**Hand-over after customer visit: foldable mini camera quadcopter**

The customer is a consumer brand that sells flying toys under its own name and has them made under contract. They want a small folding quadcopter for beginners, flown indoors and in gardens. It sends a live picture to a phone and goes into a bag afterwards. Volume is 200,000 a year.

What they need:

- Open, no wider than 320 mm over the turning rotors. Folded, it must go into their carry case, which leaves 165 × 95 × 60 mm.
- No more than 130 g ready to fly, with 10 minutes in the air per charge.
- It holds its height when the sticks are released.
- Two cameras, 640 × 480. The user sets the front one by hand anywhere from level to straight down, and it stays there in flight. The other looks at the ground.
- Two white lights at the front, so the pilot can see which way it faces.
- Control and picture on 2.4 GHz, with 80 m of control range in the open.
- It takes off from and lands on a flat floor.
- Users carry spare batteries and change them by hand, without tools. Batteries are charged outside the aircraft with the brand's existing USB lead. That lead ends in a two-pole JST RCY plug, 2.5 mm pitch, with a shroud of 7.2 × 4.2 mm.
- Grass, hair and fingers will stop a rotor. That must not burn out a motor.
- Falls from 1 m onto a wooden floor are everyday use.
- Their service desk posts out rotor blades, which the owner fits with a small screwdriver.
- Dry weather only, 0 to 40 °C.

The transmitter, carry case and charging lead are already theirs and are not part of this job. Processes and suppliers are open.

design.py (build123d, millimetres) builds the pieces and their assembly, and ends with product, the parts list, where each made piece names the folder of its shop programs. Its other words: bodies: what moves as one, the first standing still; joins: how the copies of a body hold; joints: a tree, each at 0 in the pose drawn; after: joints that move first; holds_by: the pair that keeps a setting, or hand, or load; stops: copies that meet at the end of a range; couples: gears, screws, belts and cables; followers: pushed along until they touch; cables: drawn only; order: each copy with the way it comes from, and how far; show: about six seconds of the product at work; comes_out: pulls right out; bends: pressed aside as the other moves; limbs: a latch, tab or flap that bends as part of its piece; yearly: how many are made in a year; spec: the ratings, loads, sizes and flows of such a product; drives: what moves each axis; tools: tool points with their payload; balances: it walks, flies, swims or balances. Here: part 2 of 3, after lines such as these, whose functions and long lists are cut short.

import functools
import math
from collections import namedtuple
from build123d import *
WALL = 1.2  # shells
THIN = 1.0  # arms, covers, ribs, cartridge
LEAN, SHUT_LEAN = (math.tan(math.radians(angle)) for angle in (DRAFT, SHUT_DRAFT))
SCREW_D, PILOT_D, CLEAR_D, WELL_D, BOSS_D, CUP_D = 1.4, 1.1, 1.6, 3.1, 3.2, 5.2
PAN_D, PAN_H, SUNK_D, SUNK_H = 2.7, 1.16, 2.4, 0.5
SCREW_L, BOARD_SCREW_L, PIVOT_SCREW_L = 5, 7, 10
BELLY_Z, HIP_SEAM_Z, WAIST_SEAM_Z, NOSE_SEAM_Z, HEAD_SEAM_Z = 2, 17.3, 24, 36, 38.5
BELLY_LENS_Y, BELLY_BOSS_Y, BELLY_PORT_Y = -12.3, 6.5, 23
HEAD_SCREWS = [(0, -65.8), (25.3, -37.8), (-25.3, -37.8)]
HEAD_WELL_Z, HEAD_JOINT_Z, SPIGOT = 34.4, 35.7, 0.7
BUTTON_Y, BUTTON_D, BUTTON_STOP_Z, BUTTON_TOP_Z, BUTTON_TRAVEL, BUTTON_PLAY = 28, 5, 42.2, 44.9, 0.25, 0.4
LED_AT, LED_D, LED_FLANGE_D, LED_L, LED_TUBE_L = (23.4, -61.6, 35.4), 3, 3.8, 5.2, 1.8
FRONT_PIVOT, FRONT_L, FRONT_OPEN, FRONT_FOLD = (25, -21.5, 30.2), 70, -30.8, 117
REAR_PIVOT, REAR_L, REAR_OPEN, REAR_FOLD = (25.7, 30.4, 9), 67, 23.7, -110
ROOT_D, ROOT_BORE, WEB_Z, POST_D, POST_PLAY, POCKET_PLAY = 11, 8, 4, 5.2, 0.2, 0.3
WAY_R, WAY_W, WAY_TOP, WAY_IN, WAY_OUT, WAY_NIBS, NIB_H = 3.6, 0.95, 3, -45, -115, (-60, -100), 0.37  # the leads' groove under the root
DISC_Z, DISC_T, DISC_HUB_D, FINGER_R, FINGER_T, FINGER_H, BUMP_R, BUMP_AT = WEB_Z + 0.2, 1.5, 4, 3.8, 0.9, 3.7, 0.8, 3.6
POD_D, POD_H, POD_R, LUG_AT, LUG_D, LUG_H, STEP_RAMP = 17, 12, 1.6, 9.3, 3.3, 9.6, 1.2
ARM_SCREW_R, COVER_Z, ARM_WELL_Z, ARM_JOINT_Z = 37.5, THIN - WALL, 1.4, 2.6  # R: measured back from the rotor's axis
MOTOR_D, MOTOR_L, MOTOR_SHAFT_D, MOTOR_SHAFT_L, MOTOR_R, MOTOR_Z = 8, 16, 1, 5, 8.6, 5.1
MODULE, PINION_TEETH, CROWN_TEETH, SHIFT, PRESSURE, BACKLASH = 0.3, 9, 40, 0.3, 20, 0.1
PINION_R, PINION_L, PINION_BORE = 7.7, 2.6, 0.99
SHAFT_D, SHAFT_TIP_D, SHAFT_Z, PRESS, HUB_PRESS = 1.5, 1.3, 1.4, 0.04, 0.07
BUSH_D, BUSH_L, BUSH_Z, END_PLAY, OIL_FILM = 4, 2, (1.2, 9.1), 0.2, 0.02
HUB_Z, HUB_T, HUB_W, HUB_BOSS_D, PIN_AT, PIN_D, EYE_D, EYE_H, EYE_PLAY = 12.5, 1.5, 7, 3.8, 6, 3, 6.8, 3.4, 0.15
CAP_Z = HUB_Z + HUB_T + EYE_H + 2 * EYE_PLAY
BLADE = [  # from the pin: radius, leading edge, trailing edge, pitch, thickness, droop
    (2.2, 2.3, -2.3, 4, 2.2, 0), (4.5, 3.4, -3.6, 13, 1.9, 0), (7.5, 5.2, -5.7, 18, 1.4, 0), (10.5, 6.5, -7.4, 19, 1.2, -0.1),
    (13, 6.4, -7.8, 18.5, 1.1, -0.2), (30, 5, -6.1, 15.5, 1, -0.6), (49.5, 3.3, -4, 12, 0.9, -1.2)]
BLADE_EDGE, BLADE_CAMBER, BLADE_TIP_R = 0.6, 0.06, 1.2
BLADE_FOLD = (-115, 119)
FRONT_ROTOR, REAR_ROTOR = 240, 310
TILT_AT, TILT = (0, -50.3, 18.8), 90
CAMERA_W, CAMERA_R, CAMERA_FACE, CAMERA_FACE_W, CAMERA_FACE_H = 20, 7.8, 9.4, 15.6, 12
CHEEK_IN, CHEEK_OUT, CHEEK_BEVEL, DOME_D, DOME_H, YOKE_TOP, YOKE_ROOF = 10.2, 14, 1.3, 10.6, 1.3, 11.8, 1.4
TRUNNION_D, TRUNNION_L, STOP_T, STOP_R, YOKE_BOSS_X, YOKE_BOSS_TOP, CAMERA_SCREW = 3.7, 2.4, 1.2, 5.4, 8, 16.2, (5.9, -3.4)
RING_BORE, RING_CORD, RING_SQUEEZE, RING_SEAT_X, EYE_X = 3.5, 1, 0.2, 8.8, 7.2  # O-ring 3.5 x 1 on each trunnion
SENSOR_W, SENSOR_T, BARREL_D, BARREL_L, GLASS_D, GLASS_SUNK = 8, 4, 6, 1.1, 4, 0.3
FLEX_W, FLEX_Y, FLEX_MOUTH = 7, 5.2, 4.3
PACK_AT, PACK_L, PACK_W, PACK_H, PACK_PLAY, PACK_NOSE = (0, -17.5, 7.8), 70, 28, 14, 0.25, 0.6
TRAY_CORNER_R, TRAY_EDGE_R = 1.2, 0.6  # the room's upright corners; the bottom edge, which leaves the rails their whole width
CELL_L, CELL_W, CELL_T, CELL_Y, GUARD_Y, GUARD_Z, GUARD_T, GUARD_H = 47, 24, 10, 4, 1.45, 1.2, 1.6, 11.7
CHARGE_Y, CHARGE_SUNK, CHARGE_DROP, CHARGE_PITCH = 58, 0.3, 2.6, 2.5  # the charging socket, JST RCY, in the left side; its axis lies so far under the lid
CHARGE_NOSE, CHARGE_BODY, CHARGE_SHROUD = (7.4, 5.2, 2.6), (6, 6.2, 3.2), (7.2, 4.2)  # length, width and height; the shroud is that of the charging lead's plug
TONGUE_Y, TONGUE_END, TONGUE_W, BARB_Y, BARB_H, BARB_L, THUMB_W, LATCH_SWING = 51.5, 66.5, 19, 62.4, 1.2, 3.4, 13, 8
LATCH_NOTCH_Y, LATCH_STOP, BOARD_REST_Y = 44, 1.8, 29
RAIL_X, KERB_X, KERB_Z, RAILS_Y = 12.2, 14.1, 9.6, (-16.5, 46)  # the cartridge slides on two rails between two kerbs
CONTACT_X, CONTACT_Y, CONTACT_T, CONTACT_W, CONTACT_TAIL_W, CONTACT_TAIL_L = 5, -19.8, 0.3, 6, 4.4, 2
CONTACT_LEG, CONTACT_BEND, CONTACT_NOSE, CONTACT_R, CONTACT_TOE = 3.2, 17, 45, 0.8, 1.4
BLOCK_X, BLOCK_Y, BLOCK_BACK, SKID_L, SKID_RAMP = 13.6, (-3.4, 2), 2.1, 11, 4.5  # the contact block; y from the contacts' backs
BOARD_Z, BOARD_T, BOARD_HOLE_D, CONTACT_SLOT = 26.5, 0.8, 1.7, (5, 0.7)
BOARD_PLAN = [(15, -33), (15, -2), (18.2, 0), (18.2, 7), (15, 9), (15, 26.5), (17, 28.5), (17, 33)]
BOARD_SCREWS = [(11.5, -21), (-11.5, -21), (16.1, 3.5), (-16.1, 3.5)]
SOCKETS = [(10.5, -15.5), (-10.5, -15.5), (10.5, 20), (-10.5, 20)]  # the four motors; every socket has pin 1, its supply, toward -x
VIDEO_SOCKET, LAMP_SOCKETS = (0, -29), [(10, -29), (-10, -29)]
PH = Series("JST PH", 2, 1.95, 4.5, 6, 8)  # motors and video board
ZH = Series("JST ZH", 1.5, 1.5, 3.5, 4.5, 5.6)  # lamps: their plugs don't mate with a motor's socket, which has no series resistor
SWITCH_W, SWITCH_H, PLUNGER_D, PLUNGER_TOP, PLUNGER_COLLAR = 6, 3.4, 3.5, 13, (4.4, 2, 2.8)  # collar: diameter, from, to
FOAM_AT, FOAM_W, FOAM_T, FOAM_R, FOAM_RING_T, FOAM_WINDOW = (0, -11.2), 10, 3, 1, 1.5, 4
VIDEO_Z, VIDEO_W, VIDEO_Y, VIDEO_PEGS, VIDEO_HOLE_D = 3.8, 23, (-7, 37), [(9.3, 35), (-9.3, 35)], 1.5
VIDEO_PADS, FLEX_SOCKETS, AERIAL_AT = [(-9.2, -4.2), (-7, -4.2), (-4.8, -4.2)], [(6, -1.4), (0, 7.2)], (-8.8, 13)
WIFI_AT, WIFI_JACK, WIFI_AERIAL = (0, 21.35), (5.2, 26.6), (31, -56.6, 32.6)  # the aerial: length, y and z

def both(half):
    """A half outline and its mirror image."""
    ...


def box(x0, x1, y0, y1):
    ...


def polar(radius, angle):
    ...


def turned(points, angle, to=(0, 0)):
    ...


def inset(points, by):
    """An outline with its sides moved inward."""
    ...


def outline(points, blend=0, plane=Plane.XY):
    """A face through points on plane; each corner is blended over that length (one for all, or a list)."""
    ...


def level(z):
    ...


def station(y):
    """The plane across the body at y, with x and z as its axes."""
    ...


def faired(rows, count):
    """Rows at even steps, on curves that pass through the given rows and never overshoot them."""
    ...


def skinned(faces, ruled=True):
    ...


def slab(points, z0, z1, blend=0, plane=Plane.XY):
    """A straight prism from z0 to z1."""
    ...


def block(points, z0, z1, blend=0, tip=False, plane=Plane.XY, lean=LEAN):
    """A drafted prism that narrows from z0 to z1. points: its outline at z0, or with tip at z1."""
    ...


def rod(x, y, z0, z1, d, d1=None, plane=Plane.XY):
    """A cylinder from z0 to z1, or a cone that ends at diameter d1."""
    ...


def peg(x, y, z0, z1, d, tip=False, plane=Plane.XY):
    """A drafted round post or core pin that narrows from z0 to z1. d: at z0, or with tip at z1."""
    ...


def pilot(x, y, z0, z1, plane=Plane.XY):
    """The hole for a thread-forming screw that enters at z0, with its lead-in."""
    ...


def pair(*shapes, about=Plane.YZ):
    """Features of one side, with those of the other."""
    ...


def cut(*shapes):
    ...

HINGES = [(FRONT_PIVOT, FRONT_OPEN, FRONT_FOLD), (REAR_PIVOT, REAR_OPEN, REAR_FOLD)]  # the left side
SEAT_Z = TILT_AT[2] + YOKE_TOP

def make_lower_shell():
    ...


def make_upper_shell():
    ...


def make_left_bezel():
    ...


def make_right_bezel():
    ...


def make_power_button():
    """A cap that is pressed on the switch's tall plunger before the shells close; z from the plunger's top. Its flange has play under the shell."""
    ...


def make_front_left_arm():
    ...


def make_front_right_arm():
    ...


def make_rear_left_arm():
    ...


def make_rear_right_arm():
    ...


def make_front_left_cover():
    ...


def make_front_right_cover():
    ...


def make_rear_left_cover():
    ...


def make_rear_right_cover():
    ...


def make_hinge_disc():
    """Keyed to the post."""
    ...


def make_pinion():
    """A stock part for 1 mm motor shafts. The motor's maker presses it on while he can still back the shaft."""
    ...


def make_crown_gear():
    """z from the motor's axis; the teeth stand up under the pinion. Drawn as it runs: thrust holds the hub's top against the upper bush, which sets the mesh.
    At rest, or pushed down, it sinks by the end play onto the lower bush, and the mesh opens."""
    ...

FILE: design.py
def shaft_profile():
    shoulder, top = HUB_Z - SHAFT_Z, CAP_Z + HUB_T - SHAFT_Z
    return [(0, 0), (SHAFT_D / 2 - 0.15, 0), (SHAFT_D / 2, 0.15), (SHAFT_D / 2, shoulder - 0.2), (SHAFT_TIP_D / 2, shoulder), (SHAFT_TIP_D / 2, top - 0.15), (SHAFT_TIP_D / 2 - 0.15, top), (0, top)]


def make_rotor_shaft():
    """Knurled under the gear and on the thinner tip, which passes through the upper bush and takes the hub."""
    with BuildPart() as shaft:
        with BuildSketch(Plane.XZ):
            Polygon(*shaft_profile(), align=None)
        revolve(axis=Axis.Z)
    return shaft.part


def make_bush():
    with BuildPart() as bush:
        Cylinder(BUSH_D / 2, BUSH_L, align=(Align.CENTER, Align.CENTER, Align.MIN))
        chamfer(bush.edges().filter_by(GeomType.CIRCLE), 0.15)
        Hole(SHAFT_D / 2 + OIL_FILM)
    return bush.part


def make_motor_can():
    """The front face lies on z = 0."""
    with BuildPart() as can:
        add(rod(0, 0, -MOTOR_L, 0, MOTOR_D))
        chamfer(can.edges().group_by(Axis.Z)[-1], 0.25)
        add(rod(0, 0, 0, 0.5, 2.5))
        cut(rod(0, 0, -MOTOR_L, 0.4 - MOTOR_L, MOTOR_D - 1), rod(0, 0, 2 - MOTOR_L, 0.5, MOTOR_SHAFT_D + 0.06))
    return can.part


def make_motor_shaft():
    with BuildPart() as shaft:
        add(rod(0, 0, 2.1 - MOTOR_L, MOTOR_SHAFT_L, MOTOR_SHAFT_D))
        chamfer(shaft.edges().group_by(Axis.Z)[-1], 0.1)
    return shaft.part


# ---------------------------------------------------------------- rotors

def make_hub():
    with BuildPart() as hub:
        with BuildSketch():
            SlotOverall(2 * PIN_AT + HUB_W, HUB_W)
        extrude(amount=HUB_T)
        chamfer(hub.edges().group_by(Axis.Z)[0], 0.3)
        add([peg(0, 0, HUB_T, CAP_Z + HUB_T - HUB_Z, HUB_BOSS_D), *pair(peg(PIN_AT, 0, HUB_T, CAP_Z - HUB_Z, PIN_D, tip=True))])
        cut(rod(0, 0, 0, CAP_Z, SHAFT_TIP_D - HUB_PRESS), rod(0, 0, 0, 0.2, SHAFT_TIP_D + 0.2, SHAFT_TIP_D - HUB_PRESS), *pair(*pilot(PIN_AT, 0, CAP_Z - HUB_Z, CAP_Z + HUB_T - HUB_Z - SCREW_L - 0.7)))
    return hub.part


def make_hub_cap():
    with BuildPart() as cap:
        with BuildSketch():
            SlotOverall(2 * PIN_AT + HUB_W, HUB_W)
        extrude(amount=HUB_T)
        chamfer(cap.edges().group_by(Axis.Z)[-1], 0.3)
        cut(rod(0, 0, 0, HUB_T, HUB_BOSS_D + 0.1), *pair(rod(PIN_AT, 0, 0, HUB_T, CLEAR_D), rod(PIN_AT, 0, HUB_T, HUB_T - SUNK_H, SUNK_D, SCREW_D)))
    return cap.part


def blade_rows():
    """Along the blade: radius, thickness, and the mean line's points at the trailing edge, the middle and the leading edge."""
    rows = []
    for r, lead, trail, pitch, thick, droop in faired(BLADE, 22):
        rise = math.tan(math.radians(pitch))
        middle = (lead + trail) / 2
        rows.append((r, thick, [(trail, droop + trail * rise), (middle, droop + middle * rise + BLADE_CAMBER * (lead - trail)), (lead, droop + lead * rise)]))
    return rows


def blade(hand):
    """Along +x from its pin, the middle of the eye at z = 0; hand 1 turns anticlockwise seen from above."""
    with BuildPart() as part:
        sections = []
        for r, thick, mean in blade_rows():
            edge = max(BLADE_EDGE, thick - 0.7)
            top, bottom = ([(r, y, z + side * t / 2) for (y, z), t in zip(mean, (edge, thick, edge))] for side in (1, -1))
            sections.append(Face(Wire([Edge.make_three_point_arc(*top), Edge.make_line(top[2], bottom[2]), Edge.make_three_point_arc(*bottom[::-1]), Edge.make_line(bottom[0], top[0])])))
        loft(sections)
        tip, lead, trail = BLADE[-1][:3]
        cut(*(slab([(tip - 1.4 * BLADE_TIP_R, y + side * 0.4), (tip + 0.3, y - side * BLADE_TIP_R), (tip + 0.3, y + side)], -6, 6) for y, side in ((lead, 1), (trail, -1))))
        Cylinder(EYE_D / 2, EYE_H)
        cut(rod(0, 0, -EYE_H, EYE_H, PIN_D + 0.35))
        if hand < 0:
            mirror(about=Plane.XZ, mode=Mode.REPLACE)
    return part.part


def make_blade_a():
    return blade(1)


def make_blade_b():
    return blade(-1)


# ---------------------------------------------------------------- cameras

def cheek_outline(x, by):
    with BuildSketch(Plane.YZ.offset(x)) as cheek:
        Circle(CAMERA_R - by)
        Rectangle(2 * (CAMERA_R - by), YOKE_TOP + 1, align=(Align.CENTER, Align.MIN))
    return cheek.sketch


def cheek_cores():
    """The cheeks are cored from behind."""
    return pair(block(box(CHEEK_IN + 1.4, CHEEK_OUT - 1.4, -3, YOKE_TOP - 2), -CAMERA_R - 1, 3.8, 0.4, tip=True, plane=Plane.XZ))


def make_camera_yoke():
    roof = YOKE_TOP - YOKE_ROOF
    with BuildPart() as yoke:
        extrude(cheek_outline(0, 0), CHEEK_OUT - CHEEK_BEVEL, both=True)
        add(pair(skinned([cheek_outline(CHEEK_OUT - CHEEK_BEVEL, 0).face(), cheek_outline(CHEEK_OUT, CHEEK_BEVEL).face()])))
        drafted = [outline(inset(box(-CHEEK_OUT + 0.02, CHEEK_OUT - 0.02, -12, YOKE_TOP), abs(y) * LEAN), 0, station(y)) for y in (-CAMERA_R - 1, 0, CAMERA_R + 1)]
        add(skinned(drafted), mode=Mode.INTERSECT)
        cut(*pair(block(box(-CHEEK_IN, CHEEK_IN, -12, roof), CAMERA_R + 1, 0, tip=True, plane=Plane.XZ), about=Plane.XZ))
        with BuildPart(mode=Mode.PRIVATE) as dome:
            add(rod(0, 0, CHEEK_OUT - 0.5, CHEEK_OUT + DOME_H, DOME_D + 0.6, DOME_D - 3, Plane.YZ))
            fillet(dome.edges().group_by(Axis.X)[-1], 2)
        add(pair(dome.part, rod(0, 0, CHEEK_IN + 0.3, CHEEK_IN - TRUNNION_L, TRUNNION_D, plane=Plane.YZ),  # trunnions and tilt stops
                 slab(box(0, STOP_T, STOP_R + 0.3, CAMERA_R - 0.2), CHEEK_IN - 1, CHEEK_IN + 0.3, plane=Plane.YZ), peg(YOKE_BOSS_X, 0, YOKE_TOP - 0.3, YOKE_BOSS_TOP, BOSS_D + 0.2, tip=True)))
        cut(*cheek_cores(), *pair(*pilot(YOKE_BOSS_X, 0, YOKE_BOSS_TOP, YOKE_TOP - 0.3)), block(box(-FLEX_W / 2, FLEX_W / 2, roof - 1, YOKE_TOP + 1), -CAMERA_R - 1, 1 - FLEX_Y, tip=True, plane=Plane.XZ))
    return yoke.part


def snout(wall=0.0):
    """The camera's front half, or what lies that far inside it."""
    rows = [(0, CAMERA_W, 2 * CAMERA_R, 0.8), (-3.6, CAMERA_W - 0.3, 2 * CAMERA_R - 0.7, 1), (wall + 0.5 - CAMERA_FACE, CAMERA_FACE_W + 0.9, CAMERA_FACE_H + 0.8, 2.6),
            (wall - CAMERA_FACE, CAMERA_FACE_W, CAMERA_FACE_H, 2.4)]
    return skinned([outline(inset(box(-w / 2, w / 2, -h / 2, h / 2), wall * 0.95), blend, station(y)) for y, w, h, blend in rows])


def trunnion_eyes():
    """The trunnions run free in the eyes."""
    seat = TRUNNION_D + 2 * (RING_CORD - RING_SQUEEZE)
    return pair(rod(0, 0, EYE_X - 0.3, RING_SEAT_X, TRUNNION_D + 0.2, plane=Plane.YZ), rod(0, 0, RING_SEAT_X, CHEEK_IN, seat, plane=Plane.YZ))


def make_friction_ring():
    with BuildPart() as ring:
        Torus((RING_BORE + RING_CORD) / 2, RING_CORD / 2)
    return ring.part


def make_camera_front():
    x, z = CAMERA_SCREW
    inner = CAMERA_FACE - WALL
    with BuildPart() as front:
        add(snout())
        cut(snout(WALL))
        add(pair(peg(x, z, inner + 0.3, 0, BOSS_D + 0.2, tip=True, plane=Plane.XZ), slab(box(-3, 3, SENSOR_W / 2 + 0.1, 5.4), inner - 1.5, inner + 0.3, plane=Plane.XZ)))
        add(slab(box(-3, 3, -SENSOR_W / 2 - 0.1, -5.4), inner - 1.5, inner + 0.3, plane=Plane.XZ))
        add(pair(block(box(EYE_X, CHEEK_IN, -3.7, 3.7), CAMERA_FACE, 0, tip=True, plane=Plane.XZ) & snout(WALL / 2)))  # round the eyes
        cut(*trunnion_eyes(), *pair(*pilot(x, z, 0, SCREW_L + 1, Plane.XZ)),
            rod(0, 0, inner - 1, CAMERA_FACE, BARREL_D + 0.15, plane=Plane.XZ), rod(0, 0, CAMERA_FACE, CAMERA_FACE - 0.4, BARREL_D + 1.2, BARREL_D + 0.15, Plane.XZ))
    return front.part


def barrel(wall=0.0, half=CAMERA_W / 2):
    """The camera's back half, or what lies that far inside it."""
    return rod(0, 0, -half - 1, half + 1, 2 * (CAMERA_R - wall), plane=Plane.YZ) & block(box(-half, half, -10, 10), 0, -CAMERA_R - 1, plane=Plane.XZ)


def camera_wells(wall=0.0):
    return pair(peg(*CAMERA_SCREW, -CAMERA_R - 1, wall - WALL, WELL_D + 2 * wall, tip=True, plane=Plane.XZ))


def make_camera_back():
    x, z = CAMERA_SCREW
    track = CHEEK_IN - 1.2
    with BuildPart() as back:
        add(barrel())
        with BuildPart(mode=Mode.PRIVATE) as relief:  # the yoke's stops run in it
            add(block(box(track, 14, 0.09 - STOP_T, 12), -CAMERA_R - 1, 0, tip=True, plane=Plane.XZ))
            cut(rod(0, 0, 0, 15, 2 * STOP_R, plane=Plane.YZ))
        cut(*pair(relief.part), barrel(WALL, track - WALL))
        add(pair(peg(x, z, -CAMERA_R, 0, CUP_D + 0.2, tip=True, plane=Plane.XZ) & barrel(WALL / 2)))
        cut(*camera_wells(), *pair(rod(x, z, -CAMERA_R, 0, CLEAR_D, plane=Plane.XZ)), *trunnion_eyes(),
            block(box(-FLEX_W / 2, FLEX_W / 2, 2.6, 4.2), -CAMERA_R, -3, tip=True, plane=Plane.XZ))  # the flex leaves here
    return back.part


def make_camera_module():
    """The face that bears lies on z = 0; it looks along +z."""
    with BuildPart() as module:
        add([slab(box(-SENSOR_W / 2, SENSOR_W / 2, -SENSOR_W / 2, SENSOR_W / 2), -SENSOR_T, 0), rod(0, 0, 0, BARREL_L, BARREL_D)])
        cut(rod(0, 0, BARREL_L - GLASS_SUNK - 0.8, BARREL_L, GLASS_D))
    return module.part


def make_camera_lens():
    with BuildPart() as lens:
        add(rod(0, 0, BARREL_L - GLASS_SUNK - 0.8, BARREL_L - GLASS_SUNK, GLASS_D))
        fillet(lens.edges().group_by(Axis.Z)[-1], 0.6)
    return lens.part


def make_led():
    """T-1 lamp; its flange stands on z = 0."""
    with BuildPart() as led:
        add(rod(0, 0, 0, LED_L, LED_D))
        fillet(led.edges().group_by(Axis.Z)[-1], LED_D / 2 - 0.05)
        add([rod(0, 0, 0, 1, LED_FLANGE_D), *pair(slab(box(1.02, 1.52, -0.25, 0.25), -4, 0))])
    return led.part


# ---------------------------------------------------------------- battery cartridge; y from its front, z from its underside

TRAY_H = PACK_H - THIN
CHARGE_X = PACK_W / 2 - CHARGE_SUNK - CHARGE_NOSE[0]  # the charging socket's shoulder


def tray_body(wall=0.0, blend=1.6):
    return block(inset(box(-PACK_W / 2, PACK_W / 2, 0, PACK_L), wall), TRAY_H, wall, blend)


def pad_windows():
    return pair(block(box(CONTACT_X - CONTACT_W / 2 - 0.6, CONTACT_X + CONTACT_W / 2 + 0.6, -2, THIN + 0.4), PACK_H + 1, THIN + 0.2, tip=True, lean=SHUT_LEAN))


def charge_notch():
    """Lets the shroud of the charging lead's plug in, round the socket's nose."""
    half, floor = CHARGE_SHROUD[0] / 2 + 0.2, TRAY_H - CHARGE_DROP - CHARGE_SHROUD[1] / 2 - 0.2
    return block(box(PACK_W / 2 - 2, PACK_W / 2 + 1, CHARGE_Y - half, CHARGE_Y + half), PACK_H + 1, floor, tip=True, lean=SHUT_LEAN)


def make_battery_tray():
    with BuildPart() as tray:
        add(tray_body())
        fillet(tray.edges().group_by(Axis.Z)[0], TRAY_EDGE_R)
        with BuildPart(mode=Mode.SUBTRACT) as room:
            add(tray_body(THIN, TRAY_CORNER_R))
            fillet(room.edges().group_by(Axis.Z)[0], THIN / 2)
        add(pair(block(box(10, PACK_W / 2 - 0.7, GUARD_Y + GUARD_T, GUARD_Y + GUARD_T + WALL), THIN - 0.2, 6)))  # back the cell's board against the contacts
        with BuildSketch():  # frees the latch's tongue
            with Locations((0, TONGUE_Y)):
                Rectangle(TONGUE_W + 2, TONGUE_END - TONGUE_Y + 1, align=(Align.CENTER, Align.MIN))
                Rectangle(TONGUE_W, TONGUE_END - TONGUE_Y, align=(Align.CENTER, Align.MIN), mode=Mode.SUBTRACT)
        extrude(amount=THIN, mode=Mode.SUBTRACT)
        add(pair(slab([(BARB_Y - BARB_L, 0), (BARB_Y - 0.3, -BARB_H), (BARB_Y, -BARB_H), (BARB_Y, 0)], THUMB_W / 2 + 0.8, TONGUE_W / 2, plane=Plane.YZ)))
        add(block(box(-THUMB_W / 2, THUMB_W / 2, TONGUE_END - 2.2, TONGUE_END), 0, -2.8, 0.5))
        cut(*pad_windows(), charge_notch(), slab([(-1, PACK_NOSE + 1), (-1, -1), (PACK_NOSE + 1, -1)], -PACK_W, PACK_W, plane=Plane.YZ))  # the last leads the nose in
    return tray.part


def make_battery_lid():
    """z from the tray's rim."""
    with BuildPart() as lid:
        plan = box(-PACK_W / 2, PACK_W / 2, 0, PACK_L)
        add(skinned([outline(inset(plan, by), 1.6, level(z)) for z, by in ((0, 0), (THIN - 0.4, 0.01), (THIN, 0.4))]))
        add(pair(slab(box(PACK_W / 2 - THIN - WALL - 0.1, PACK_W / 2 - THIN - 0.1, GUARD_Y + GUARD_T + 0.1, CHARGE_Y - CHARGE_SHROUD[0] / 2 - 0.4), -1.2, 0)))
        # the charging socket's cradle: two hooked cheeks take the pull on its shoulder, and a rib between its leads takes the push
        length, width, height = CHARGE_BODY
        back, front, side, neck, depth = CHARGE_X - length - 0.05, CHARGE_X + 0.05, width / 2 + 0.05, CHARGE_NOSE[1] / 2 + 0.05, -CHARGE_DROP - height / 2
        cheek = [(back, side), (front, side), (front, neck), (front + THIN, neck), (front + THIN, side + THIN), (back, side + THIN)]
        cradle = [block(turned(inset(cheek, -0.04), 0, (0, CHARGE_Y)), 0, depth), block(box(back - 2, back + 0.04, CHARGE_Y - 0.55, CHARGE_Y + 0.55), 0, depth),
                  *(slab(box(x, x + THIN, CHARGE_Y - side - 0.2, CHARGE_Y + side + 0.2), height / 2 - CHARGE_DROP, 0) for x in (back + 0.5, front - 1.2 * THIN))]
        add([*cradle, cradle[0].mirror(station(CHARGE_Y))])
        add([slab(box(-8, 8, PACK_L - THIN - WALL - 0.2, PACK_L - THIN - 0.2), -1.2, 0),
             peg(0, TONGUE_END - 2.5, 0, THIN + LATCH_STOP - TRAY_H, 2, tip=True)])  # stops the latch's tongue before it is overbent
    return lid.part


def make_charging_socket():
    """JST RCY, the half with the sleeves; x from its shoulder. Two bevels on the nose key it."""
    length, width, height = CHARGE_BODY
    nose, half, high = CHARGE_NOSE[0], CHARGE_NOSE[1] / 2, CHARGE_NOSE[2] / 2
    with BuildPart() as part:
        add([slab(box(-width / 2, width / 2, -height / 2, height / 2), -length, 0, plane=Plane.YZ),
             slab(both([(half - 0.6, -high), (half, 0.6 - high), (half, high)]), 0, nose, plane=Plane.YZ)])
        cut(*(rod(side * CHARGE_PITCH / 2, 0, x0, x1, d, plane=Plane.YZ) for side in (1, -1) for x0, x1, d in ((nose - 6, nose, 0.9), (-length, 1 - length, 1.3))))
    return part.part


def make_cell():
    with BuildPart() as cell:
        add(slab(box(-CELL_W / 2, CELL_W / 2, CELL_Y + 1, CELL_Y + CELL_L), THIN, THIN + CELL_T))
        fillet(cell.edges().filter_by(Axis.Y), 2.5)
        add(pair(slab(box(3, 7, GUARD_Y + GUARD_T, CELL_Y + 1), 5.4, 5.6)))  # tabs
    return cell.part


def make_cell_board():
    """The cell's protection board; its two pads show in the tray's windows."""
    with BuildPart() as board:
        add(slab(box(-CELL_W / 2, CELL_W / 2, GUARD_Y, GUARD_Y + GUARD_T), GUARD_Z, GUARD_Z + GUARD_H))
    return board.part


# ---------------------------------------------------------------- electrics

def contact_slant():
    """The length of the contact's slanted part that brings its nose to the cell's pad."""
    angle = math.radians(CONTACT_BEND)
    bends = (2 * CONTACT_R + CONTACT_T) * (1 - math.cos(angle))
    return (PACK_AT[1] + GUARD_Y + 0.03 - CONTACT_Y - CONTACT_T - bends) / math.sin(angle)


def make_battery_contact():
    """Hangs from the board's underside (z = 0), its back on y = 0; the nose presses toward +y."""
    mean = CONTACT_R + CONTACT_T / 2
    with BuildPart() as contact:
        with BuildSketch(Plane.YZ):
            with BuildLine():
                leg = Line((CONTACT_T / 2, CONTACT_TAIL_L), (CONTACT_T / 2, -CONTACT_LEG))
                knee = JernArc(leg @ 1, leg % 1, mean, CONTACT_BEND)
                slant = PolarLine(knee @ 1, contact_slant(), CONTACT_BEND - 90)
                nose = JernArc(slant @ 1, slant % 1, mean, -CONTACT_NOSE)
                PolarLine(nose @ 1, CONTACT_TOE, CONTACT_BEND - CONTACT_NOSE - 90)
            trace(line_width=CONTACT_T)
        extrude(amount=CONTACT_W / 2, both=True)
        cut(*pair(slab(box(CONTACT_TAIL_W / 2, CONTACT_W, -1, 1), 0, CONTACT_TAIL_L + 1)))
    return contact.part


def make_contact_block():
    """Lies under the flight board (z = 0) on the two front posts; y from the contacts' backs. Each contact's leg bears on the back wall below and on its window's edge above,
    so that the solder carries no spring force. The skid holds the cartridge's front down."""
    (screw_x, screw_y), low = BOARD_SCREWS[0], PACK_AT[2] + PACK_H + PACK_PLAY - BOARD_Z
    half = CONTACT_W / 2 + 0.05
    with BuildPart() as part:
        add([slab(box(-BLOCK_X, BLOCK_X, *BLOCK_Y), -WALL, 0, 1.5), slab(box(-2, 2, 0, SKID_L), -WALL, 0, 0.8),
             slab(box(-CONTACT_X - half - 0.9, CONTACT_X + half + 0.9, -BLOCK_BACK, 0), -CONTACT_LEG, -WALL)])
        skid = [(-1, -WALL), (-1, low), (SKID_L - SKID_RAMP, low), (SKID_L - 0.5, -WALL - 0.5), (SKID_L - 0.5, -WALL)]
        add(slab(skid, -2, 2, plane=Plane.YZ) & block(box(-WALL / 2, WALL / 2, -0.9, SKID_L + 1), -WALL, low, tip=True))
        cut(*pair(slab(box(CONTACT_X - half, CONTACT_X + half, -1.1, CONTACT_T + 0.02), -WALL, 0), rod(screw_x, screw_y - CONTACT_Y, -WALL, 0, CLEAR_D)))
    return part.part


def make_flight_board():
    with BuildPart() as board:
        with BuildSketch():
            Polygon(*both(BOARD_PLAN), align=None)
            with Locations(*BOARD_SCREWS):
                Circle(BOARD_HOLE_D / 2, mode=Mode.SUBTRACT)
            with Locations(*((side * CONTACT_X, CONTACT_Y + CONTACT_T / 2) for side in (1, -1))):
                SlotOverall(*CONTACT_SLOT, mode=Mode.SUBTRACT)
        extrude(amount=BOARD_T)
    return board.part


def make_video_board():
    with BuildPart() as board:
        with BuildSketch():
            Polygon(*box(-VIDEO_W / 2, VIDEO_W / 2, *VIDEO_Y), align=None)
            with Locations(*VIDEO_PEGS):
                Circle(VIDEO_HOLE_D / 2, mode=Mode.SUBTRACT)
        extrude(amount=BOARD_T)
    return board.part


def plug_outline(series, pins, play=0.0):
    """The key stands on the -y side."""
    half, deep = (pins - 1) * series.pitch / 2 + series.end - 0.55 + play, series.width / 2 - 0.55 + play
    return both([(0.6 + play, -series.width / 2 - play), (0.6 + play, -deep), (half, -deep), (half, deep)])


def socket(series, pins):
    half = (pins - 1) * series.pitch / 2 + series.end
    with BuildPart() as part:
        add(slab(box(-half, half, -series.width / 2, series.width / 2), 0, series.height))
        cut(slab(plug_outline(series, pins, -PRESS / 4), 1.2, series.height))
    return part.part


def plug(series, pins):
    half = (pins - 1) * series.pitch / 2 + series.end - 0.05
    with BuildPart() as part:
        add([slab(plug_outline(series, pins), 1.2, series.height), slab(box(-half, half, 0.55 - series.width / 2, series.width / 2), series.height, series.plug_top)])
        with Locations((0, 0, series.plug_top)):
            with GridLocations(series.pitch, 0, pins, 1):
                Hole(0.55, 1)
    return part.part


def make_socket():
    return socket(PH, 2)


def make_plug():
    return plug(PH, 2)


def make_lamp_socket():
    return socket(ZH, 2)


def make_lamp_plug():
    return plug(ZH, 2)


def make_video_socket():
    return socket(PH, 3)


def make_video_plug():
    return plug(PH, 3)


def make_switch():
    collar, low, high = PLUNGER_COLLAR
    with BuildPart() as switch:
        add(slab(box(-SWITCH_W / 2, SWITCH_W / 2, -SWITCH_W / 2, SWITCH_W / 2), 0, SWITCH_H))
        add(pair(*pair(slab(box(SWITCH_W / 2, SWITCH_W / 2 + 1.5, 1.9, 2.6), 0, 0.3)), about=Plane.XZ))
        cut(rod(0, 0, low - BUTTON_TRAVEL, high, collar + 0.1), rod(0, 0, high, SWITCH_H, PLUNGER_D + 0.1))
    return switch.part


def make_switch_plunger():
    collar, low, high = PLUNGER_COLLAR
    with BuildPart() as plunger:
        add([rod(0, 0, low, high, collar), rod(0, 0, high, PLUNGER_TOP, PLUNGER_D)])
        chamfer(plunger.edges().group_by(Axis.Z)[-1], 0.2)
    return plunger.part

def make_barometer_ring():
    """Adhesive on both faces. The barometer stands free in its window, with 0.5 of air over its port."""
    with BuildPart() as ring:
        with BuildSketch():
            RectangleRounded(FOAM_W, FOAM_W, FOAM_R)
            Circle(FOAM_WINDOW / 2, mode=Mode.SUBTRACT)
        extrude(amount=FOAM_RING_T)
    return ring.part


def make_barometer_foam():
    """Open-cell, with no adhesive of its own. It lies on the ring, lets the air through and keeps light and rotor wash from the barometer."""
    with BuildPart() as foam:
        with BuildSketch():
            RectangleRounded(FOAM_W, FOAM_W, FOAM_R)
        extrude(amount=FOAM_T)
    return foam.part


def screw(length, sunk=False):
    """The face that bears lies on z = 0; a countersunk head's top does."""
    with BuildPart() as part:
        add([rod(0, 0, 0, 0.8 * SCREW_D - length, SCREW_D), rod(0, 0, 0.8 * SCREW_D - length, -length, SCREW_D, 0.3)])
        add(rod(0, 0, 0, -SUNK_H, SUNK_D, SCREW_D) if sunk else rod(0, 0, 0, PAN_H, PAN_D))
        if not sunk:
            fillet(part.edges().group_by(Axis.Z)[-1], 0.5)
        top = 0 if sunk else PAN_H
        cut(*(skinned([outline(turned(box(-long, long, -0.15, 0.15), angle), 0, level(z)) for long, z in ((0.75, top), (0.3, top - 0.6))]) for angle in (0, 90)))
    return part.part


def make_screw():
    return screw(SCREW_L)


def make_board_screw():
    return screw(BOARD_SCREW_L)


def make_pivot_screw():
    return screw(PIVOT_SCREW_L)


def make_countersunk_screw():
    return screw(SCREW_L, sunk=True)


# ---------------------------------------------------------------- places

# Copies 1 to 4: front left, front right, rear left, rear right.
CORNERS = ["front left", "front right", "rear left", "rear right"]
LENGTHS = [FRONT_L, FRONT_L, REAR_L, REAR_L]
FOLDS = [FRONT_FOLD, -FRONT_FOLD, REAR_FOLD, -REAR_FOLD]
SPINS = [1, -1, -1, 1]  # anticlockwise from above
HEADINGS = [FRONT_OPEN, 180 - FRONT_OPEN, REAR_OPEN, 180 - REAR_OPEN]
STANCES = [FRONT_ROTOR, 180 - FRONT_ROTOR, REAR_ROTOR, 180 - REAR_ROTOR]
ARMS = [Pos(side * x, y, z) * Rot(0, 0, heading) for (x, y, z), side, heading in zip((FRONT_PIVOT, FRONT_PIVOT, REAR_PIVOT, REAR_PIVOT), (1, -1, 1, -1), HEADINGS)]
DISCS = [place * Pos(0, 0, DISC_Z) * Rot(0, 0, fold / 2) for place, fold in zip(ARMS, FOLDS)]
PODS = [place * Pos(length, 0, 0) for place, length in zip(ARMS, LENGTHS)]
MOTORS = [pod * Pos(-MOTOR_R, 0, MOTOR_Z) * Rot(0, 90, 0) for pod in PODS]
HUBS = [pod * Rot(0, 0, stance - heading) for pod, stance, heading in zip(PODS, STANCES, HEADINGS)]
BLADES = [[hub * Rot(0, 0, turn) * Pos(PIN_AT, 0, CAP_Z - EYE_PLAY - EYE_H / 2) for turn in (0, 180)] for hub in HUBS]
UPSIDE_DOWN = Rot(180, 0, 0)
CAMERA, PACK, BOARD_TOP = Pos(TILT_AT), Pos(PACK_AT), Pos(0, 0, BOARD_Z + BOARD_T)
SENSORS = [CAMERA * Pos(0, WALL - CAMERA_FACE, 0) * Rot(90, 0, 0), Pos(0, BELLY_LENS_Y, BELLY_Z + WALL) * UPSIDE_DOWN]
CHARGE_SOCKET = PACK * Pos(CHARGE_X, CHARGE_Y, TRAY_H - CHARGE_DROP)
LAMPS = [Pos(side * LED_AT[0], LED_AT[1] + LED_TUBE_L + 1, LED_AT[2]) * Rot(90, 0, 0) for side in (1, -1)]

if __name__ == "__main__":
    bush, disc, motor_can, motor_shaft, pinion, crown_gear = make_bush(), make_hinge_disc(), make_motor_can(), make_motor_shaft(), make_pinion(), make_crown_gear()
    rotor_shaft, hub, hub_cap, blade_a, blade_b = make_rotor_shaft(), make_hub(), make_hub_cap(), make_blade_a(), make_blade_b()
    ring, module, lens, led, contact = make_friction_ring(), make_camera_module(), make_camera_lens(), make_led(), make_battery_contact()
    motor_socket, motor_plug, lamp_socket, lamp_plug = make_socket(), make_plug(), make_lamp_socket(), make_lamp_plug()
    pan_screw, board_screw, pivot_screw, sunk_screw = make_screw(), make_board_screw(), make_pivot_screw(), make_countersunk_screw()
    assembly = Compound(children=[
        Location() * make_lower_shell(),  # Lower shell-1
        Location() * make_upper_shell(),  # Upper shell-1
        Location() * make_left_bezel(),  # Left bezel-1
        Location() * make_right_bezel(),  # Right bezel-1
        *[place * led for place in LAMPS],  # LED
        ARMS[0] * make_front_left_arm(),  # Front left arm-1
        ARMS[1] * make_front_right_arm(),  # Front right arm-1
        ARMS[2] * make_rear_left_arm(),  # Rear left arm-1
        ARMS[3] * make_rear_right_arm(),  # Rear right arm-1
        ARMS[0] * make_front_left_cover(),  # Front left cover-1
        ARMS[1] * make_front_right_cover(),  # Front right cover-1
        ARMS[2] * make_rear_left_cover(),  # Rear left cover-1
        ARMS[3] * make_rear_right_cover(),  # Rear right cover-1
        *[place * disc for place in DISCS],  # Hinge disc
        *[place * motor_can for place in MOTORS],  # Motor can
        *[place * motor_shaft for place in MOTORS],  # Motor shaft
        *[place * Pos(0, 0, MOTOR_R - PINION_R) * pinion for place in MOTORS],  # Pinion
        *[pod * Pos(0, 0, MOTOR_Z) * crown_gear for pod in PODS],  # Crown gear
        *[pod * Pos(0, 0, SHAFT_Z) * rotor_shaft for pod in PODS],  # Rotor shaft
        *[pod * Pos(0, 0, z) * bush for z in BUSH_Z for pod in PODS],  # Bush
        *[place * Pos(0, 0, HUB_Z) * hub for place in HUBS],  # Hub
        *[place * Pos(0, 0, CAP_Z) * hub_cap for place in HUBS],  # Hub cap
        *[place * blade_a for place in BLADES[0] + BLADES[3]],  # Blade A
        *[place * blade_b for place in BLADES[1] + BLADES[2]],  # Blade B
        CAMERA * make_camera_yoke(),  # Camera yoke-1
        CAMERA * make_camera_front(),  # Camera front-1
        CAMERA * make_camera_back(),  # Camera back-1
        *[CAMERA * Pos(side * (RING_SEAT_X + CHEEK_IN) / 2, 0, 0) * Rot(0, 90, 0) * ring for side in (1, -1)],  # Friction ring
        *[place * module for place in SENSORS],  # Camera module
        *[place * lens for place in SENSORS],  # Camera lens
        Pos(0, 0, VIDEO_Z) * make_video_board(),  # Video board-1
        Pos(0, 0, BOARD_Z) * make_flight_board(),  # Flight board-1
        Pos(0, CONTACT_Y, BOARD_Z) * make_contact_block(),  # Contact block-1
        *[Pos(side * CONTACT_X, CONTACT_Y, BOARD_Z) * contact for side in (1, -1)],  # Battery contact
        *[BOARD_TOP * Pos(at) * motor_socket for at in SOCKETS],  # Socket
        *[BOARD_TOP * Pos(at) * motor_plug for at in SOCKETS],  # Plug
        *[BOARD_TOP * Pos(at) * lamp_socket for at in LAMP_SOCKETS],  # Lamp socket
        *[BOARD_TOP * Pos(at) * lamp_plug for at in LAMP_SOCKETS],  # Lamp plug
        BOARD_TOP * Pos(VIDEO_SOCKET) * make_video_socket(),  # Video socket-1
        BOARD_TOP * Pos(VIDEO_SOCKET) * make_video_plug(),  # Video plug-1
        BOARD_TOP * Pos(FOAM_AT) * make_barometer_ring(),  # Barometer ring-1
        BOARD_TOP * Pos(*FOAM_AT, FOAM_RING_T) * make_barometer_foam(),  # Barometer foam-1
        BOARD_TOP * Pos(0, BUTTON_Y) * make_switch(),  # Switch-1
        BOARD_TOP * Pos(0, BUTTON_Y) * make_switch_plunger(),  # Switch plunger-1
        BOARD_TOP * Pos(0, BUTTON_Y, PLUNGER_TOP) * make_power_button(),  # Power button-1
        PACK * make_battery_tray(),  # Battery tray-1
        PACK * Pos(0, 0, TRAY_H) * make_battery_lid(),  # Battery lid-1
        PACK * make_cell(),  # Cell-1
        PACK * make_cell_board(),  # Cell board-1
        CHARGE_SOCKET * make_charging_socket(),  # Charging socket-1
        *[pod * Pos(-ARM_SCREW_R, 0, ARM_WELL_Z) * UPSIDE_DOWN * pan_screw for pod in PODS],  # Cover screw
        *[pod * Pos(0, side * LUG_AT, COVER_Z) * UPSIDE_DOWN * sunk_screw for pod in PODS for side in (1, -1)],  # Pod screw
        *[place * Pos(side * PIN_AT, 0, CAP_Z + HUB_T) * sunk_screw for place in HUBS for side in (1, -1)],  # Blade screw
        *[CAMERA * Pos(side * YOKE_BOSS_X, 0, YOKE_BOSS_TOP + WALL) * pan_screw for side in (1, -1)],  # Yoke screw
        *[CAMERA * Pos(side * CAMERA_SCREW[0], WALL, CAMERA_SCREW[1]) * Rot(-90, 0, 0) * pan_screw for side in (1, -1)],  # Camera screw
        *[BOARD_TOP * Pos(at) * board_screw for at in BOARD_SCREWS],  # Board screw
        *[Pos(x, y, HEAD_WELL_Z) * UPSIDE_DOWN * pan_screw for x, y in HEAD_SCREWS],  # Shell screw
        *[place * Pos(0, 0, THIN) * UPSIDE_DOWN * pivot_screw for place in ARMS],  # Pivot screw
    ])


# ---------------------------------------------------------------- the product

UP, DOWN, FORWARD, BACK = [0, 0, 1], [0, 0, -1], [0, -1, 0], [0, 1, 0]
GREY, BLACK, DARK = "#9b9b9b plastic", "#2b2b2b plastic", "#3c3c3c plastic"
ARM_COPIES = [f"{corner.capitalize()} arm-1" for corner in CORNERS]
COVER_COPIES = [f"{corner.capitalize()} cover-1" for corner in CORNERS]
BLADE_COPIES = [["Blade A-1", "Blade A-2"], ["Blade B-1", "Blade B-2"], ["Blade B-3", "Blade B-4"], ["Blade A-3", "Blade A-4"]]
EACH = list(enumerate(CORNERS))
FINGERS = [(k, f"{c} detent {n}", side) for k, c in EACH for n, side in ((1, 1), (2, -1))]


def at(place, x=0.0, y=0.0, z=0.0):
    return [round(v, 3) for v in (place * Pos(x, y, z)).position]


def along(place, x, y, z):
    return [round(v, 5) for v in (place * Pos(x, y, z)).position - place.position]


def copies(name, first, last):
    return [f"{name}-{n}" for n in range(first, last + 1)]


def made(name, material, finish, **more):
    return {name: {"folder": name.lower().replace(" ", "_"), "material": material, "finish": finish, **more}}


def wire(d, finish, points, ways):
    """A cable through (body, point) pairs. ways: its direction at some of them, by their number; at the others it runs as its neighbours lie."""
    spots = [Vector(*point) for _, point in points]
    runs = [None, *((b - a).normalized() + (c - b).normalized() for a, b, c in zip(spots, spots[1:], spots[2:])), None]
    for n, way in ways.items():
        runs[n] = Vector(*way)
    return {"d": d, "finish": finish, "through": [[body, [round(v, 2) for v in point], [round(v, 3) for v in run.normalized()]] for (body, point), run in zip(points, runs)]}


def motor_lead(k, pole):
    """From the motor's end cap along the arm, through the groove under its root and out at the heel, then in a loop to the plug; folding takes up 12 mm of the loop.
    pole 1, red or white, ends on pin 1 (VBAT) and pole -1 on pin 2 (the transistor). The two kinds of motor have plus on opposite brushes, and so turn opposite ways."""
    place, tail, boss = ARMS[k], LENGTHS[k] - MOTOR_R - MOTOR_L, LENGTHS[k] - ARM_SCREW_R
    hand, wrap, brush = 1 if k % 2 == 0 else -1, math.copysign(1, FOLDS[k]), pole * SPINS[k]
    lane, lift = brush * wrap, pole * hand * 0.35  # side by side in the neck, one above the other in the groove
    middle, high = WAY_R + 0.3, WAY_TOP - 0.65 + lane * 0.32
    groove = [polar(middle, WAY_IN + (WAY_OUT - WAY_IN) * n / 2) for n in range(3)]
    in_arm = [(tail + 0.4, lane * 1.6, MOTOR_Z), (boss, lane * 2.9, MOTOR_Z), (boss - 12, lane * 1.2, MOTOR_Z), (10, lane * 0.4, 2.9), (6.6, lane * 0.35 - 0.45, 2.6),
              *((x, y, high) for x, y in groove), (*polar(ROOT_D / 2, WAY_OUT - 32), high)]
    (pivot_x, pivot_y, z), (plug_x, plug_y) = HINGES[k // 2][0], SOCKETS[k // 2 * 2]
    plug_x, plug_z = plug_x - hand * pole * PH.pitch / 2, BOARD_Z + BOARD_T + PH.plug_top
    if k < 2:
        in_body = [(pivot_x - 11, pivot_y - 1.5, z + high + 0.9), (plug_x - 1, pivot_y - 3.2 + lift, plug_z + 3), (plug_x - 1.2, pivot_y + 0.5, plug_z + 7 + lift), (plug_x - 0.3, plug_y - 1, plug_z + 4.5)]
    else:
        in_body = [(pivot_x - 8.5, pivot_y + 3.2, z + high + 1.6), (16.7, pivot_y + 8 + lane * 0.35, 18), (15.7, pivot_y + 8.6 + lane * 0.35, 26), (plug_x + 1.6, pivot_y + 2.6, plug_z + 0.5 + lift),
                   (plug_x + 0.3, plug_y + 3.4, plug_z + 4.2)]
    points = [(f"{CORNERS[k]} arm", at(place, x, wrap * y, height)) for x, y, height in in_arm]
    points += [("frame", (hand * x, y, height)) for x, y, height in [*in_body, (plug_x, plug_y, plug_z + 0.2), (plug_x, plug_y, plug_z - 0.8)]]
    colours, inward = ("red", "blue") if SPINS[k] > 0 else ("white", "black"), along(place, -1, 0, 0)
    turns = {5 + n: along(place, y, -wrap * x, 0) for n, (x, y) in enumerate([*groove, polar(1, WAY_OUT + 45)])}
    return wire(0.6, f"{colours[pole < 0]} plastic", points, {0: inward, 2: inward, **turns, -2: DOWN, -1: DOWN})


def lamp_lead(k, pole):
    """pole 1, red, runs from the anode to pin 1 (the resistor from VBAT), and pole -1 to pin 2 (the transistor)."""
    hand = 1 - 2 * k
    side = -pole * hand
    x, y, z = at(LAMPS[0], side * 1.27, 0, -4)
    plug_x, plug_y, plug_z = LAMP_SOCKETS[0][0] + side * ZH.pitch / 2, LAMP_SOCKETS[0][1], BOARD_Z + BOARD_T + ZH.plug_top
    path = [(x, y, z), (x - 2, y + 7, z + 1.5), (plug_x + 2.5, plug_y - 9, plug_z + 4), (plug_x, plug_y - 3, plug_z + 3.8), (plug_x, plug_y, plug_z + 0.6), (plug_x, plug_y, plug_z - 0.8)]
    return wire(0.6, "red plastic" if pole > 0 else "black plastic", [("frame", (hand * x, y, z)) for x, y, z in path], {0: BACK, -2: DOWN, -1: DOWN})


def video_lead(pin, colour):
    """Over the flight board's front edge, down the chest and back under the battery."""
    x, (_, y), z = (pin - 1) * PH.pitch, VIDEO_SOCKET, BOARD_Z + BOARD_T + PH.plug_top
    lane, pad_y = VIDEO_PADS[pin]
    path = [(x, y, z - 0.8), (x, y, z + 0.4), (x - 0.6, y - 3.2, z + 3.6), (x - 1.6, y - 6.4, z + 0.4), (x - 3.6, y - 5.8, 26), (lane, -27.6, 12), (lane, -20, 6.9), (lane, pad_y - 2.6, 6.9),
            (lane, pad_y, VIDEO_Z + BOARD_T - 0.3)]
    return wire(0.6, f"{colour} plastic", [("frame", point) for point in path], {0: UP, 1: UP, -3: BACK, -2: BACK, -1: DOWN})


def aerial():
    """A quarter wave at 2.4 GHz."""
    (x, y), z = AERIAL_AT, BOARD_Z + BOARD_T
    return wire(0.6, "white plastic", [("frame", point) for point in ((x, y, z - 0.2), (x, y - 2, z + 7), (x, y - 10, z + 12), (x, y - 24, z + 13))], {0: UP, -1: FORWARD})


def wifi_aerial():
    """Coax from the module's jack, forward beside the rail and up the chest. Its last 31 mm radiate; they are taped across the chin, 40 mm from the cell."""
    (x, y), (length, nose_y, nose_z), lane = WIFI_JACK, WIFI_AERIAL, RAIL_X - 1
    path = [(x, y, 6.4), (x + 2, y, 6.4), (lane, y - 4.2, 6), (lane, -8, 5.6), (8.6, -18, 5.6), (8.8, -24.4, 6.2), (10, -28, 13), (13, -35.4, 27.5), (17, -42, 32), (length / 2 + 4, nose_y + 4.8, nose_z),
            (length / 2, nose_y, nose_z), (-length / 2, nose_y, nose_z)]
    return wire(0.8, "grey plastic", [("frame", point) for point in path], {0: (1, 0, 0), 1: (1, 0, 0), 2: FORWARD, 3: FORWARD, 4: FORWARD, -2: (-1, 0, 0), -1: (-1, 0, 0)})


def charge_lead(side):
    """From the protection board over the cell to the charging socket."""
    back, top, y, z = CHARGE_X - CHARGE_BODY[0], TRAY_H - 1, CHARGE_Y - side * CHARGE_PITCH / 2, TRAY_H - CHARGE_DROP
    path = [(side - 8, GUARD_Y + GUARD_T - 0.2, top), (side - 8, CELL_Y + CELL_L, top), (back - 3, y, z), (back + 0.8, y, z)]
    return wire(0.6, "red plastic" if side > 0 else "black plastic", [("battery", at(PACK, *point)) for point in path], {0: BACK, 1: BACK, 2: (1, 0, 0), 3: (1, 0, 0)})


def flex_end(k):
    x, y = FLEX_SOCKETS[k]
    return x, y - FLEX_MOUTH, VIDEO_Z + BOARD_T + 0.9


def nose_flex():
    in_camera = [at(CAMERA, 0, WALL + SENSOR_T - CAMERA_FACE, 3.4), at(CAMERA, 0, 4, 3.4), at(CAMERA, 0, 7.2, 3.6)]
    flex_y, lane = TILT_AT[1] + FLEX_Y, FLEX_SOCKETS[0][0]
    in_body = [(0, flex_y, SEAT_Z - 0.8), (0, flex_y, SEAT_Z + 2), (0, flex_y + 3.6, SEAT_Z + 4.4), (2, -36.8, 27), (5, -28.4, 12.5), (lane, -19, 6.6), (lane, -10, 5.8), flex_end(0)]
    return wire(0.2, "#b8741a plastic", [("camera", point) for point in in_camera] + [("frame", point) for point in in_body], {0: BACK, 2: (0, 1, 0.7), 3: UP, -1: BACK})


def belly_flex():
    y = BELLY_LENS_Y + SENSOR_W / 2
    return wire(0.2, "#b8741a plastic", [("frame", (0, y, 7)), ("frame", (0, y + 5, 6.6)), ("frame", flex_end(1))], {0: BACK, -1: BACK})


def arm_steps(k):
    n = k + 1
    return [
        {"group": f"shaft {n}", "steps": [{"put": [f"Crown gear-{n}"]}, {"put": [f"Rotor shaft-{n}"], "from": DOWN, "travel": 20}]},
        {"group": f"cover {n}", "steps": [{"put": [COVER_COPIES[k]]}, {"put": [f"Bush-{n}"], "from": UP, "travel": 6}]},
        {"group": f"arm {n}", "steps": [
            {"put": [ARM_COPIES[k]]}, {"put": [f"Bush-{n + 4}"], "from": DOWN, "travel": 14}, {"put": [f"Motor can-{n}", f"Motor shaft-{n}", f"Pinion-{n}"], "from": DOWN, "travel": 14},
            {"put": [f"@shaft {n}"], "from": DOWN, "travel": 22},
            {"put": [f"Hub-{n}"], "from": UP, "travel": 12},  # pressed on while the shaft's bare end stands on an anvil
            {"put": [f"@cover {n}"], "from": DOWN, "travel": 8}, {"put": [f"Cover screw-{n}", *copies("Pod screw", 2 * n - 1, 2 * n)], "from": DOWN, "travel": 10}]}]


def rotor_steps(k):
    n = k + 1
    return [{"put": BLADE_COPIES[k], "from": UP, "travel": 10}, {"put": [f"Hub cap-{n}"], "from": UP, "travel": 6}, {"put": copies("Blade screw", 2 * n - 1, 2 * n), "from": UP, "travel": 8}]


def stowed(corners, spun=0):
    """Rotors turned and blades swung aside, so that those arms can fold."""
    pose = {}
    for k in corners:
        rotor, first, second = STOWED[k // 2]
        hand = 1 if k % 2 == 0 else -1
        pose.update({f"{CORNERS[k]} rotor": hand * rotor + spun * SPINS[k], f"{CORNERS[k]} blade 1": hand * first, f"{CORNERS[k]} blade 2": hand * second})
    return pose


STOWED = [(168, 105, -80), (70, 90, -5)]  # rotor and its two blades, front and rear
TUCKED = {"rear left blade 1": -10, "rear right blade 1": 10}  # once past the front legs, these lie along the chest
SHOW_SPIN = 1080
REAR_FOLDED = {f"{CORNERS[k]} arm": FOLDS[k] for k in (2, 3)}
FRONT_FOLDED = {f"{CORNERS[k]} arm": FOLDS[k] for k in (0, 1)}
MOTOR = (f"coreless motor 8 x 16, shaft 1, 3.7 V, 48000 rpm, 1.3 A rated, 2 A peak, 7 A stalled; with brass pinion, module {MODULE}, {PINION_TEETH} teeth, "
         "and leads with JST PH plug; two clockwise and two anticlockwise")
MOTOR_TORQUE, MOTOR_PEAK, GEAR_EFFICIENCY, ROTOR_RPM = 0.00082, 0.00133, 0.85, 7700  # N m at 1.3 A (hover, 6300 rpm) and at 2 A; the rotor's speed at full throttle
CELL = "lithium polymer pouch cell 102447, 3.7 V, 1000 mAh, 20 C, with protection board and thermistor"
SENSOR = "USB camera module 8 x 8, 640 x 480 MJPEG, with lens and flex cable"
SWITCH = "push-button switch PTS645, surface mount, 13 high, 12 V 50 mA, 1.6 N"
PAN_SCREW = {"bought": f"TAPPING {SCREW_D}x{SCREW_L}", "finish": "blackened steel"}
SUNK_SCREW = {"bought": f"countersunk thread-forming screw for plastics {SCREW_D} x {SCREW_L}, cross recess", "material": "steel", "finish": "blackened steel", "grams": 0.05,
              "threads": [{"male": True, "d": SCREW_D, "pitch": -0.5, "from": [0, 0, -SUNK_H], "to": [0, 0, -SCREW_L]}]}

product = {
    "name": "E99 Pro2 folding camera quadcopter",
    "yearly": 200000,
    "pieces": {
        **made("Lower shell", "ABS", GREY), **made("Upper shell", "ABS", GREY), **made("Power button", "ABS", GREY),
        **made("Left bezel", "ABS", "#b4b4b4 plastic"), **made("Right bezel", "ABS", "#b4b4b4 plastic"),
        **{name: piece for corner in CORNERS for kind in ("arm", "cover") for name, piece in made(f"{corner.capitalize()} {kind}", "ABS", GREY).items()},
        **made("Hinge disc", "acetal (POM)", "white plastic"), **made("Crown gear", "acetal (POM)", "white plastic"),
        **made("Rotor shaft", "stainless steel 304", "steel"),
        **made("Hub", "PA6", BLACK), **made("Hub cap", "ABS", BLACK), **made("Blade A", "PP", DARK), **made("Blade B", "PP", DARK),
        **made("Camera yoke", "ABS", DARK), **made("Camera front", "ABS", DARK), **made("Camera back", "ABS", DARK),
        **made("Battery tray", "ABS", GREY), **made("Battery lid", "ABS", GREY), **made("Battery contact", "phosphor bronze", "gold", flexible=True),
        **made("Flight board", "FR4", "green"), **made("Video board", "FR4", "black"), **made("Contact block", "PA6-GF30", "black plastic"),
        **made("Barometer ring", "foam", "black foam"), **made("Barometer foam", "foam", "black foam"),
        "Motor can": {"bought": MOTOR, "material": "steel, nickel plated", "finish": "nickel", "grams": 3.3},
        "Motor shaft": {"bought": MOTOR, "material": "stainless steel", "finish": "steel", "grams": 0.12},
        "Pinion": {"bought": MOTOR, "material": "brass", "finish": "brass", "grams": 0.12},
        "Bush": {"bought": "sintered bronze bush 1.5 x 4 x 2, oil-soaked", "material": "sintered bronze", "finish": "bronze", "grams": 0.14},
        "Camera module": {"bought": SENSOR, "material": "plastic", "finish": "black plastic", "grams": 0.5},
        "Camera lens": {"bought": SENSOR, "material": "glass", "finish": "#5a4bb4 plastic", "grams": 0.03},
        "Friction ring": {"bought": f"ORING {RING_BORE}x{RING_CORD}", "material": "rubber NBR", "finish": "black rubber"},
        "LED": {"bought": "LED 3", "finish": "white plastic"},
        "Cell": {"bought": CELL, "material": "foil pouch, lithium polymer", "finish": "silver foil", "grams": 19},
        "Cell board": {"bought": CELL, "material": "circuit board with gold pads", "finish": "gold", "grams": 0.7},
        "Socket": {"bought": "JST PH socket, 2 pins, 2 A", "material": "PA6", "finish": "white plastic", "grams": 0.1},
        "Charging socket": {"bought": "JST RCY housing with two crimped sleeves, pitch 2.5, 3 A", "material": "PA6", "finish": "red plastic", "grams": 0.25},
        "Plug": {"bought": "JST PH plug, 2 pins, 2 A", "material": "PA6", "finish": "white plastic", "grams": 0.1},
        "Lamp socket": {"bought": "JST ZH socket, 2 pins, 1 A", "material": "PA6", "finish": "white plastic", "grams": 0.06},
        "Lamp plug": {"bought": "JST ZH plug, 2 pins, 1 A", "material": "PA6", "finish": "white plastic", "grams": 0.05},
        "Video socket": {"bought": "JST PH socket, 3 pins, 2 A", "material": "PA6", "finish": "white plastic", "grams": 0.14},
        "Video plug": {"bought": "JST PH plug, 3 pins, 2 A", "material": "PA6", "finish": "white plastic", "grams": 0.14},
        "Switch": {"bought": SWITCH, "material": "plastic and steel", "finish": "black plastic", "grams": 0.2},
        "Switch plunger": {"bought": SWITCH, "material": "plastic", "finish": "black plastic", "grams": 0.03},
        "Cover screw": PAN_SCREW, "Yoke screw": PAN_SCREW, "Camera screw": PAN_SCREW, "Shell screw": PAN_SCREW, "Pod screw": SUNK_SCREW, "Blade screw": SUNK_SCREW,
        "Board screw": {**PAN_SCREW, "bought": f"TAPPING {SCREW_D}x{BOARD_SCREW_L}"}, "Pivot screw": {**PAN_SCREW, "bought": f"TAPPING {SCREW_D}x{PIVOT_SCREW_L}"},
    },
    "bodies": {
        "frame": ["Lower shell-1"],
        **{f"{c} arm": [ARM_COPIES[k], COVER_COPIES[k], f"Motor can-{k + 1}", f"Bush-{k + 1}", f"Bush-{k + 5}", f"Cover screw-{k + 1}", *copies("Pod screw", 2 * k + 1, 2 * k + 2)] for k, c in EACH},
        **{f"{c} motor": [f"Motor shaft-{k + 1}", f"Pinion-{k + 1}"] for k, c in EACH},
        **{f"{c} rotor": [f"Rotor shaft-{k + 1}", f"Crown gear-{k + 1}", f"Hub-{k + 1}", f"Hub cap-{k + 1}", *copies("Blade screw", 2 * k + 1, 2 * k + 2)] for k, c in EACH},
        **{f"{c} blade {n + 1}": [BLADE_COPIES[k][n]] for k, c in EACH for n in (0, 1)},
        "camera": ["Camera front-1", "Camera back-1", "Camera module-1", "Camera lens-1", *copies("Camera screw", 1, 2)],
        "battery": ["Battery tray-1", "Battery lid-1", "Cell-1", "Cell board-1", "Charging socket-1"],
        "button": ["Power button-1", "Switch plunger-1"],
    },
    "joins": [
        *(join for k, _ in EACH for join in (
            [f"Pinion-{k + 1}", f"Motor shaft-{k + 1}", "press"], [f"Crown gear-{k + 1}", f"Rotor shaft-{k + 1}", "press"], [f"Hub-{k + 1}", f"Rotor shaft-{k + 1}", "press"],
            [f"Bush-{k + 1}", COVER_COPIES[k], "press"], [f"Bush-{k + 5}", ARM_COPIES[k], "press"])),
        ["Left bezel-1", "Lower shell-1", "glue"], ["Right bezel-1", "Lower shell-1", "glue"], ["LED-1", "Left bezel-1", "glue"], ["LED-2", "Right bezel-1", "glue"],
        ["Camera module-1", "Camera front-1", "glue"], ["Camera module-2", "Lower shell-1", "glue"],
        # Board and cell lie on double-sided tape, and the barometer's ring is adhesive on both faces
        ["Video board-1", "Lower shell-1", "glue"], ["Cell-1", "Battery tray-1", "glue"], ["Barometer ring-1", "Flight board-1", "glue"], ["Barometer foam-1", "Barometer ring-1", "glue"],
        ["Power button-1", "Switch plunger-1", "press"],
        *([copy, "Flight board-1", "solder"] for copy in [*copies("Battery contact", 1, 2), *copies("Socket", 1, 4), *copies("Lamp socket", 1, 2), "Video socket-1", "Switch-1"]),
        # The plugs hold by their contacts and a friction lock, and pull off by hand
        *([f"Plug-{n}", f"Socket-{n}", "press"] for n in range(1, 5)), *([f"Lamp plug-{n}", f"Lamp socket-{n}", "press"] for n in (1, 2)), ["Video plug-1", "Video socket-1", "press"],
        # The lid is welded ultrasonically; its energy director isn't drawn
        ["Battery lid-1", "Battery tray-1", "weld"], ["Charging socket-1", "Battery lid-1", "glue"],
    ],
    "joints": [
        # Each rotor's torque presses its arm against the open stop; both fingers of the disc hold it there and when folded, though one is named
        *({"name": f"{c} arm", "type": "hinge", "on": "frame", "moves": f"{c} arm", "at": at(ARMS[k], z=2), "axis": UP, "range": sorted((0, FOLDS[k])),
           "after": {**stowed([k, k + 2]), f"{CORNERS[k + 2]} arm": FOLDS[k + 2], f"{CORNERS[k + 2]} blade 1": TUCKED[f"{CORNERS[k + 2]} blade 1"]} if k < 2 else stowed([k]), "holds_by": [f"{c} detent 1", ARM_COPIES[k]]} for k, c in EACH),
        *({"name": f"{c} rotor", "type": "hinge", "on": f"{c} arm", "moves": f"{c} rotor", "at": at(PODS[k], z=BUSH_Z[1]), "axis": UP} for k, c in EACH),
        *({"name": f"{c} motor", "type": "hinge", "on": f"{c} arm", "moves": f"{c} motor", "at": at(MOTORS[k]), "axis": along(ARMS[k], 1, 0, 0)} for k, c in EACH),
        # The blades swing freely; spinning flings them out and holds them
        *({"name": f"{c} blade {n + 1}", "type": "hinge", "on": f"{c} rotor", "moves": f"{c} blade {n + 1}", "at": at(BLADES[k][n]), "axis": UP,
           "range": sorted(SPINS[k] * end for end in BLADE_FOLD), "holds_by": "load"} for k, c in EACH for n in (0, 1)),
        {"name": "camera tilt", "type": "hinge", "on": "frame", "moves": "camera", "at": list(TILT_AT), "axis": [1, 0, 0], "range": [0, TILT], "holds_by": ["Friction ring-1", "Camera front-1"]},
        {"name": "battery", "type": "slide", "on": "frame", "moves": "battery", "at": list(PACK_AT), "axis": BACK, "range": [0, PACK_L], "comes_out": True,
         "after": {"latch": LATCH_SWING}, "holds_by": ["latch", "Lower shell-1"]},
        {"name": "button", "type": "slide", "on": "frame", "moves": "button", "at": [0, BUTTON_Y, BUTTON_STOP_Z], "axis": DOWN, "range": [0, BUTTON_TRAVEL], "holds_by": ["Switch plunger-1", "Switch-1"]},
    ],
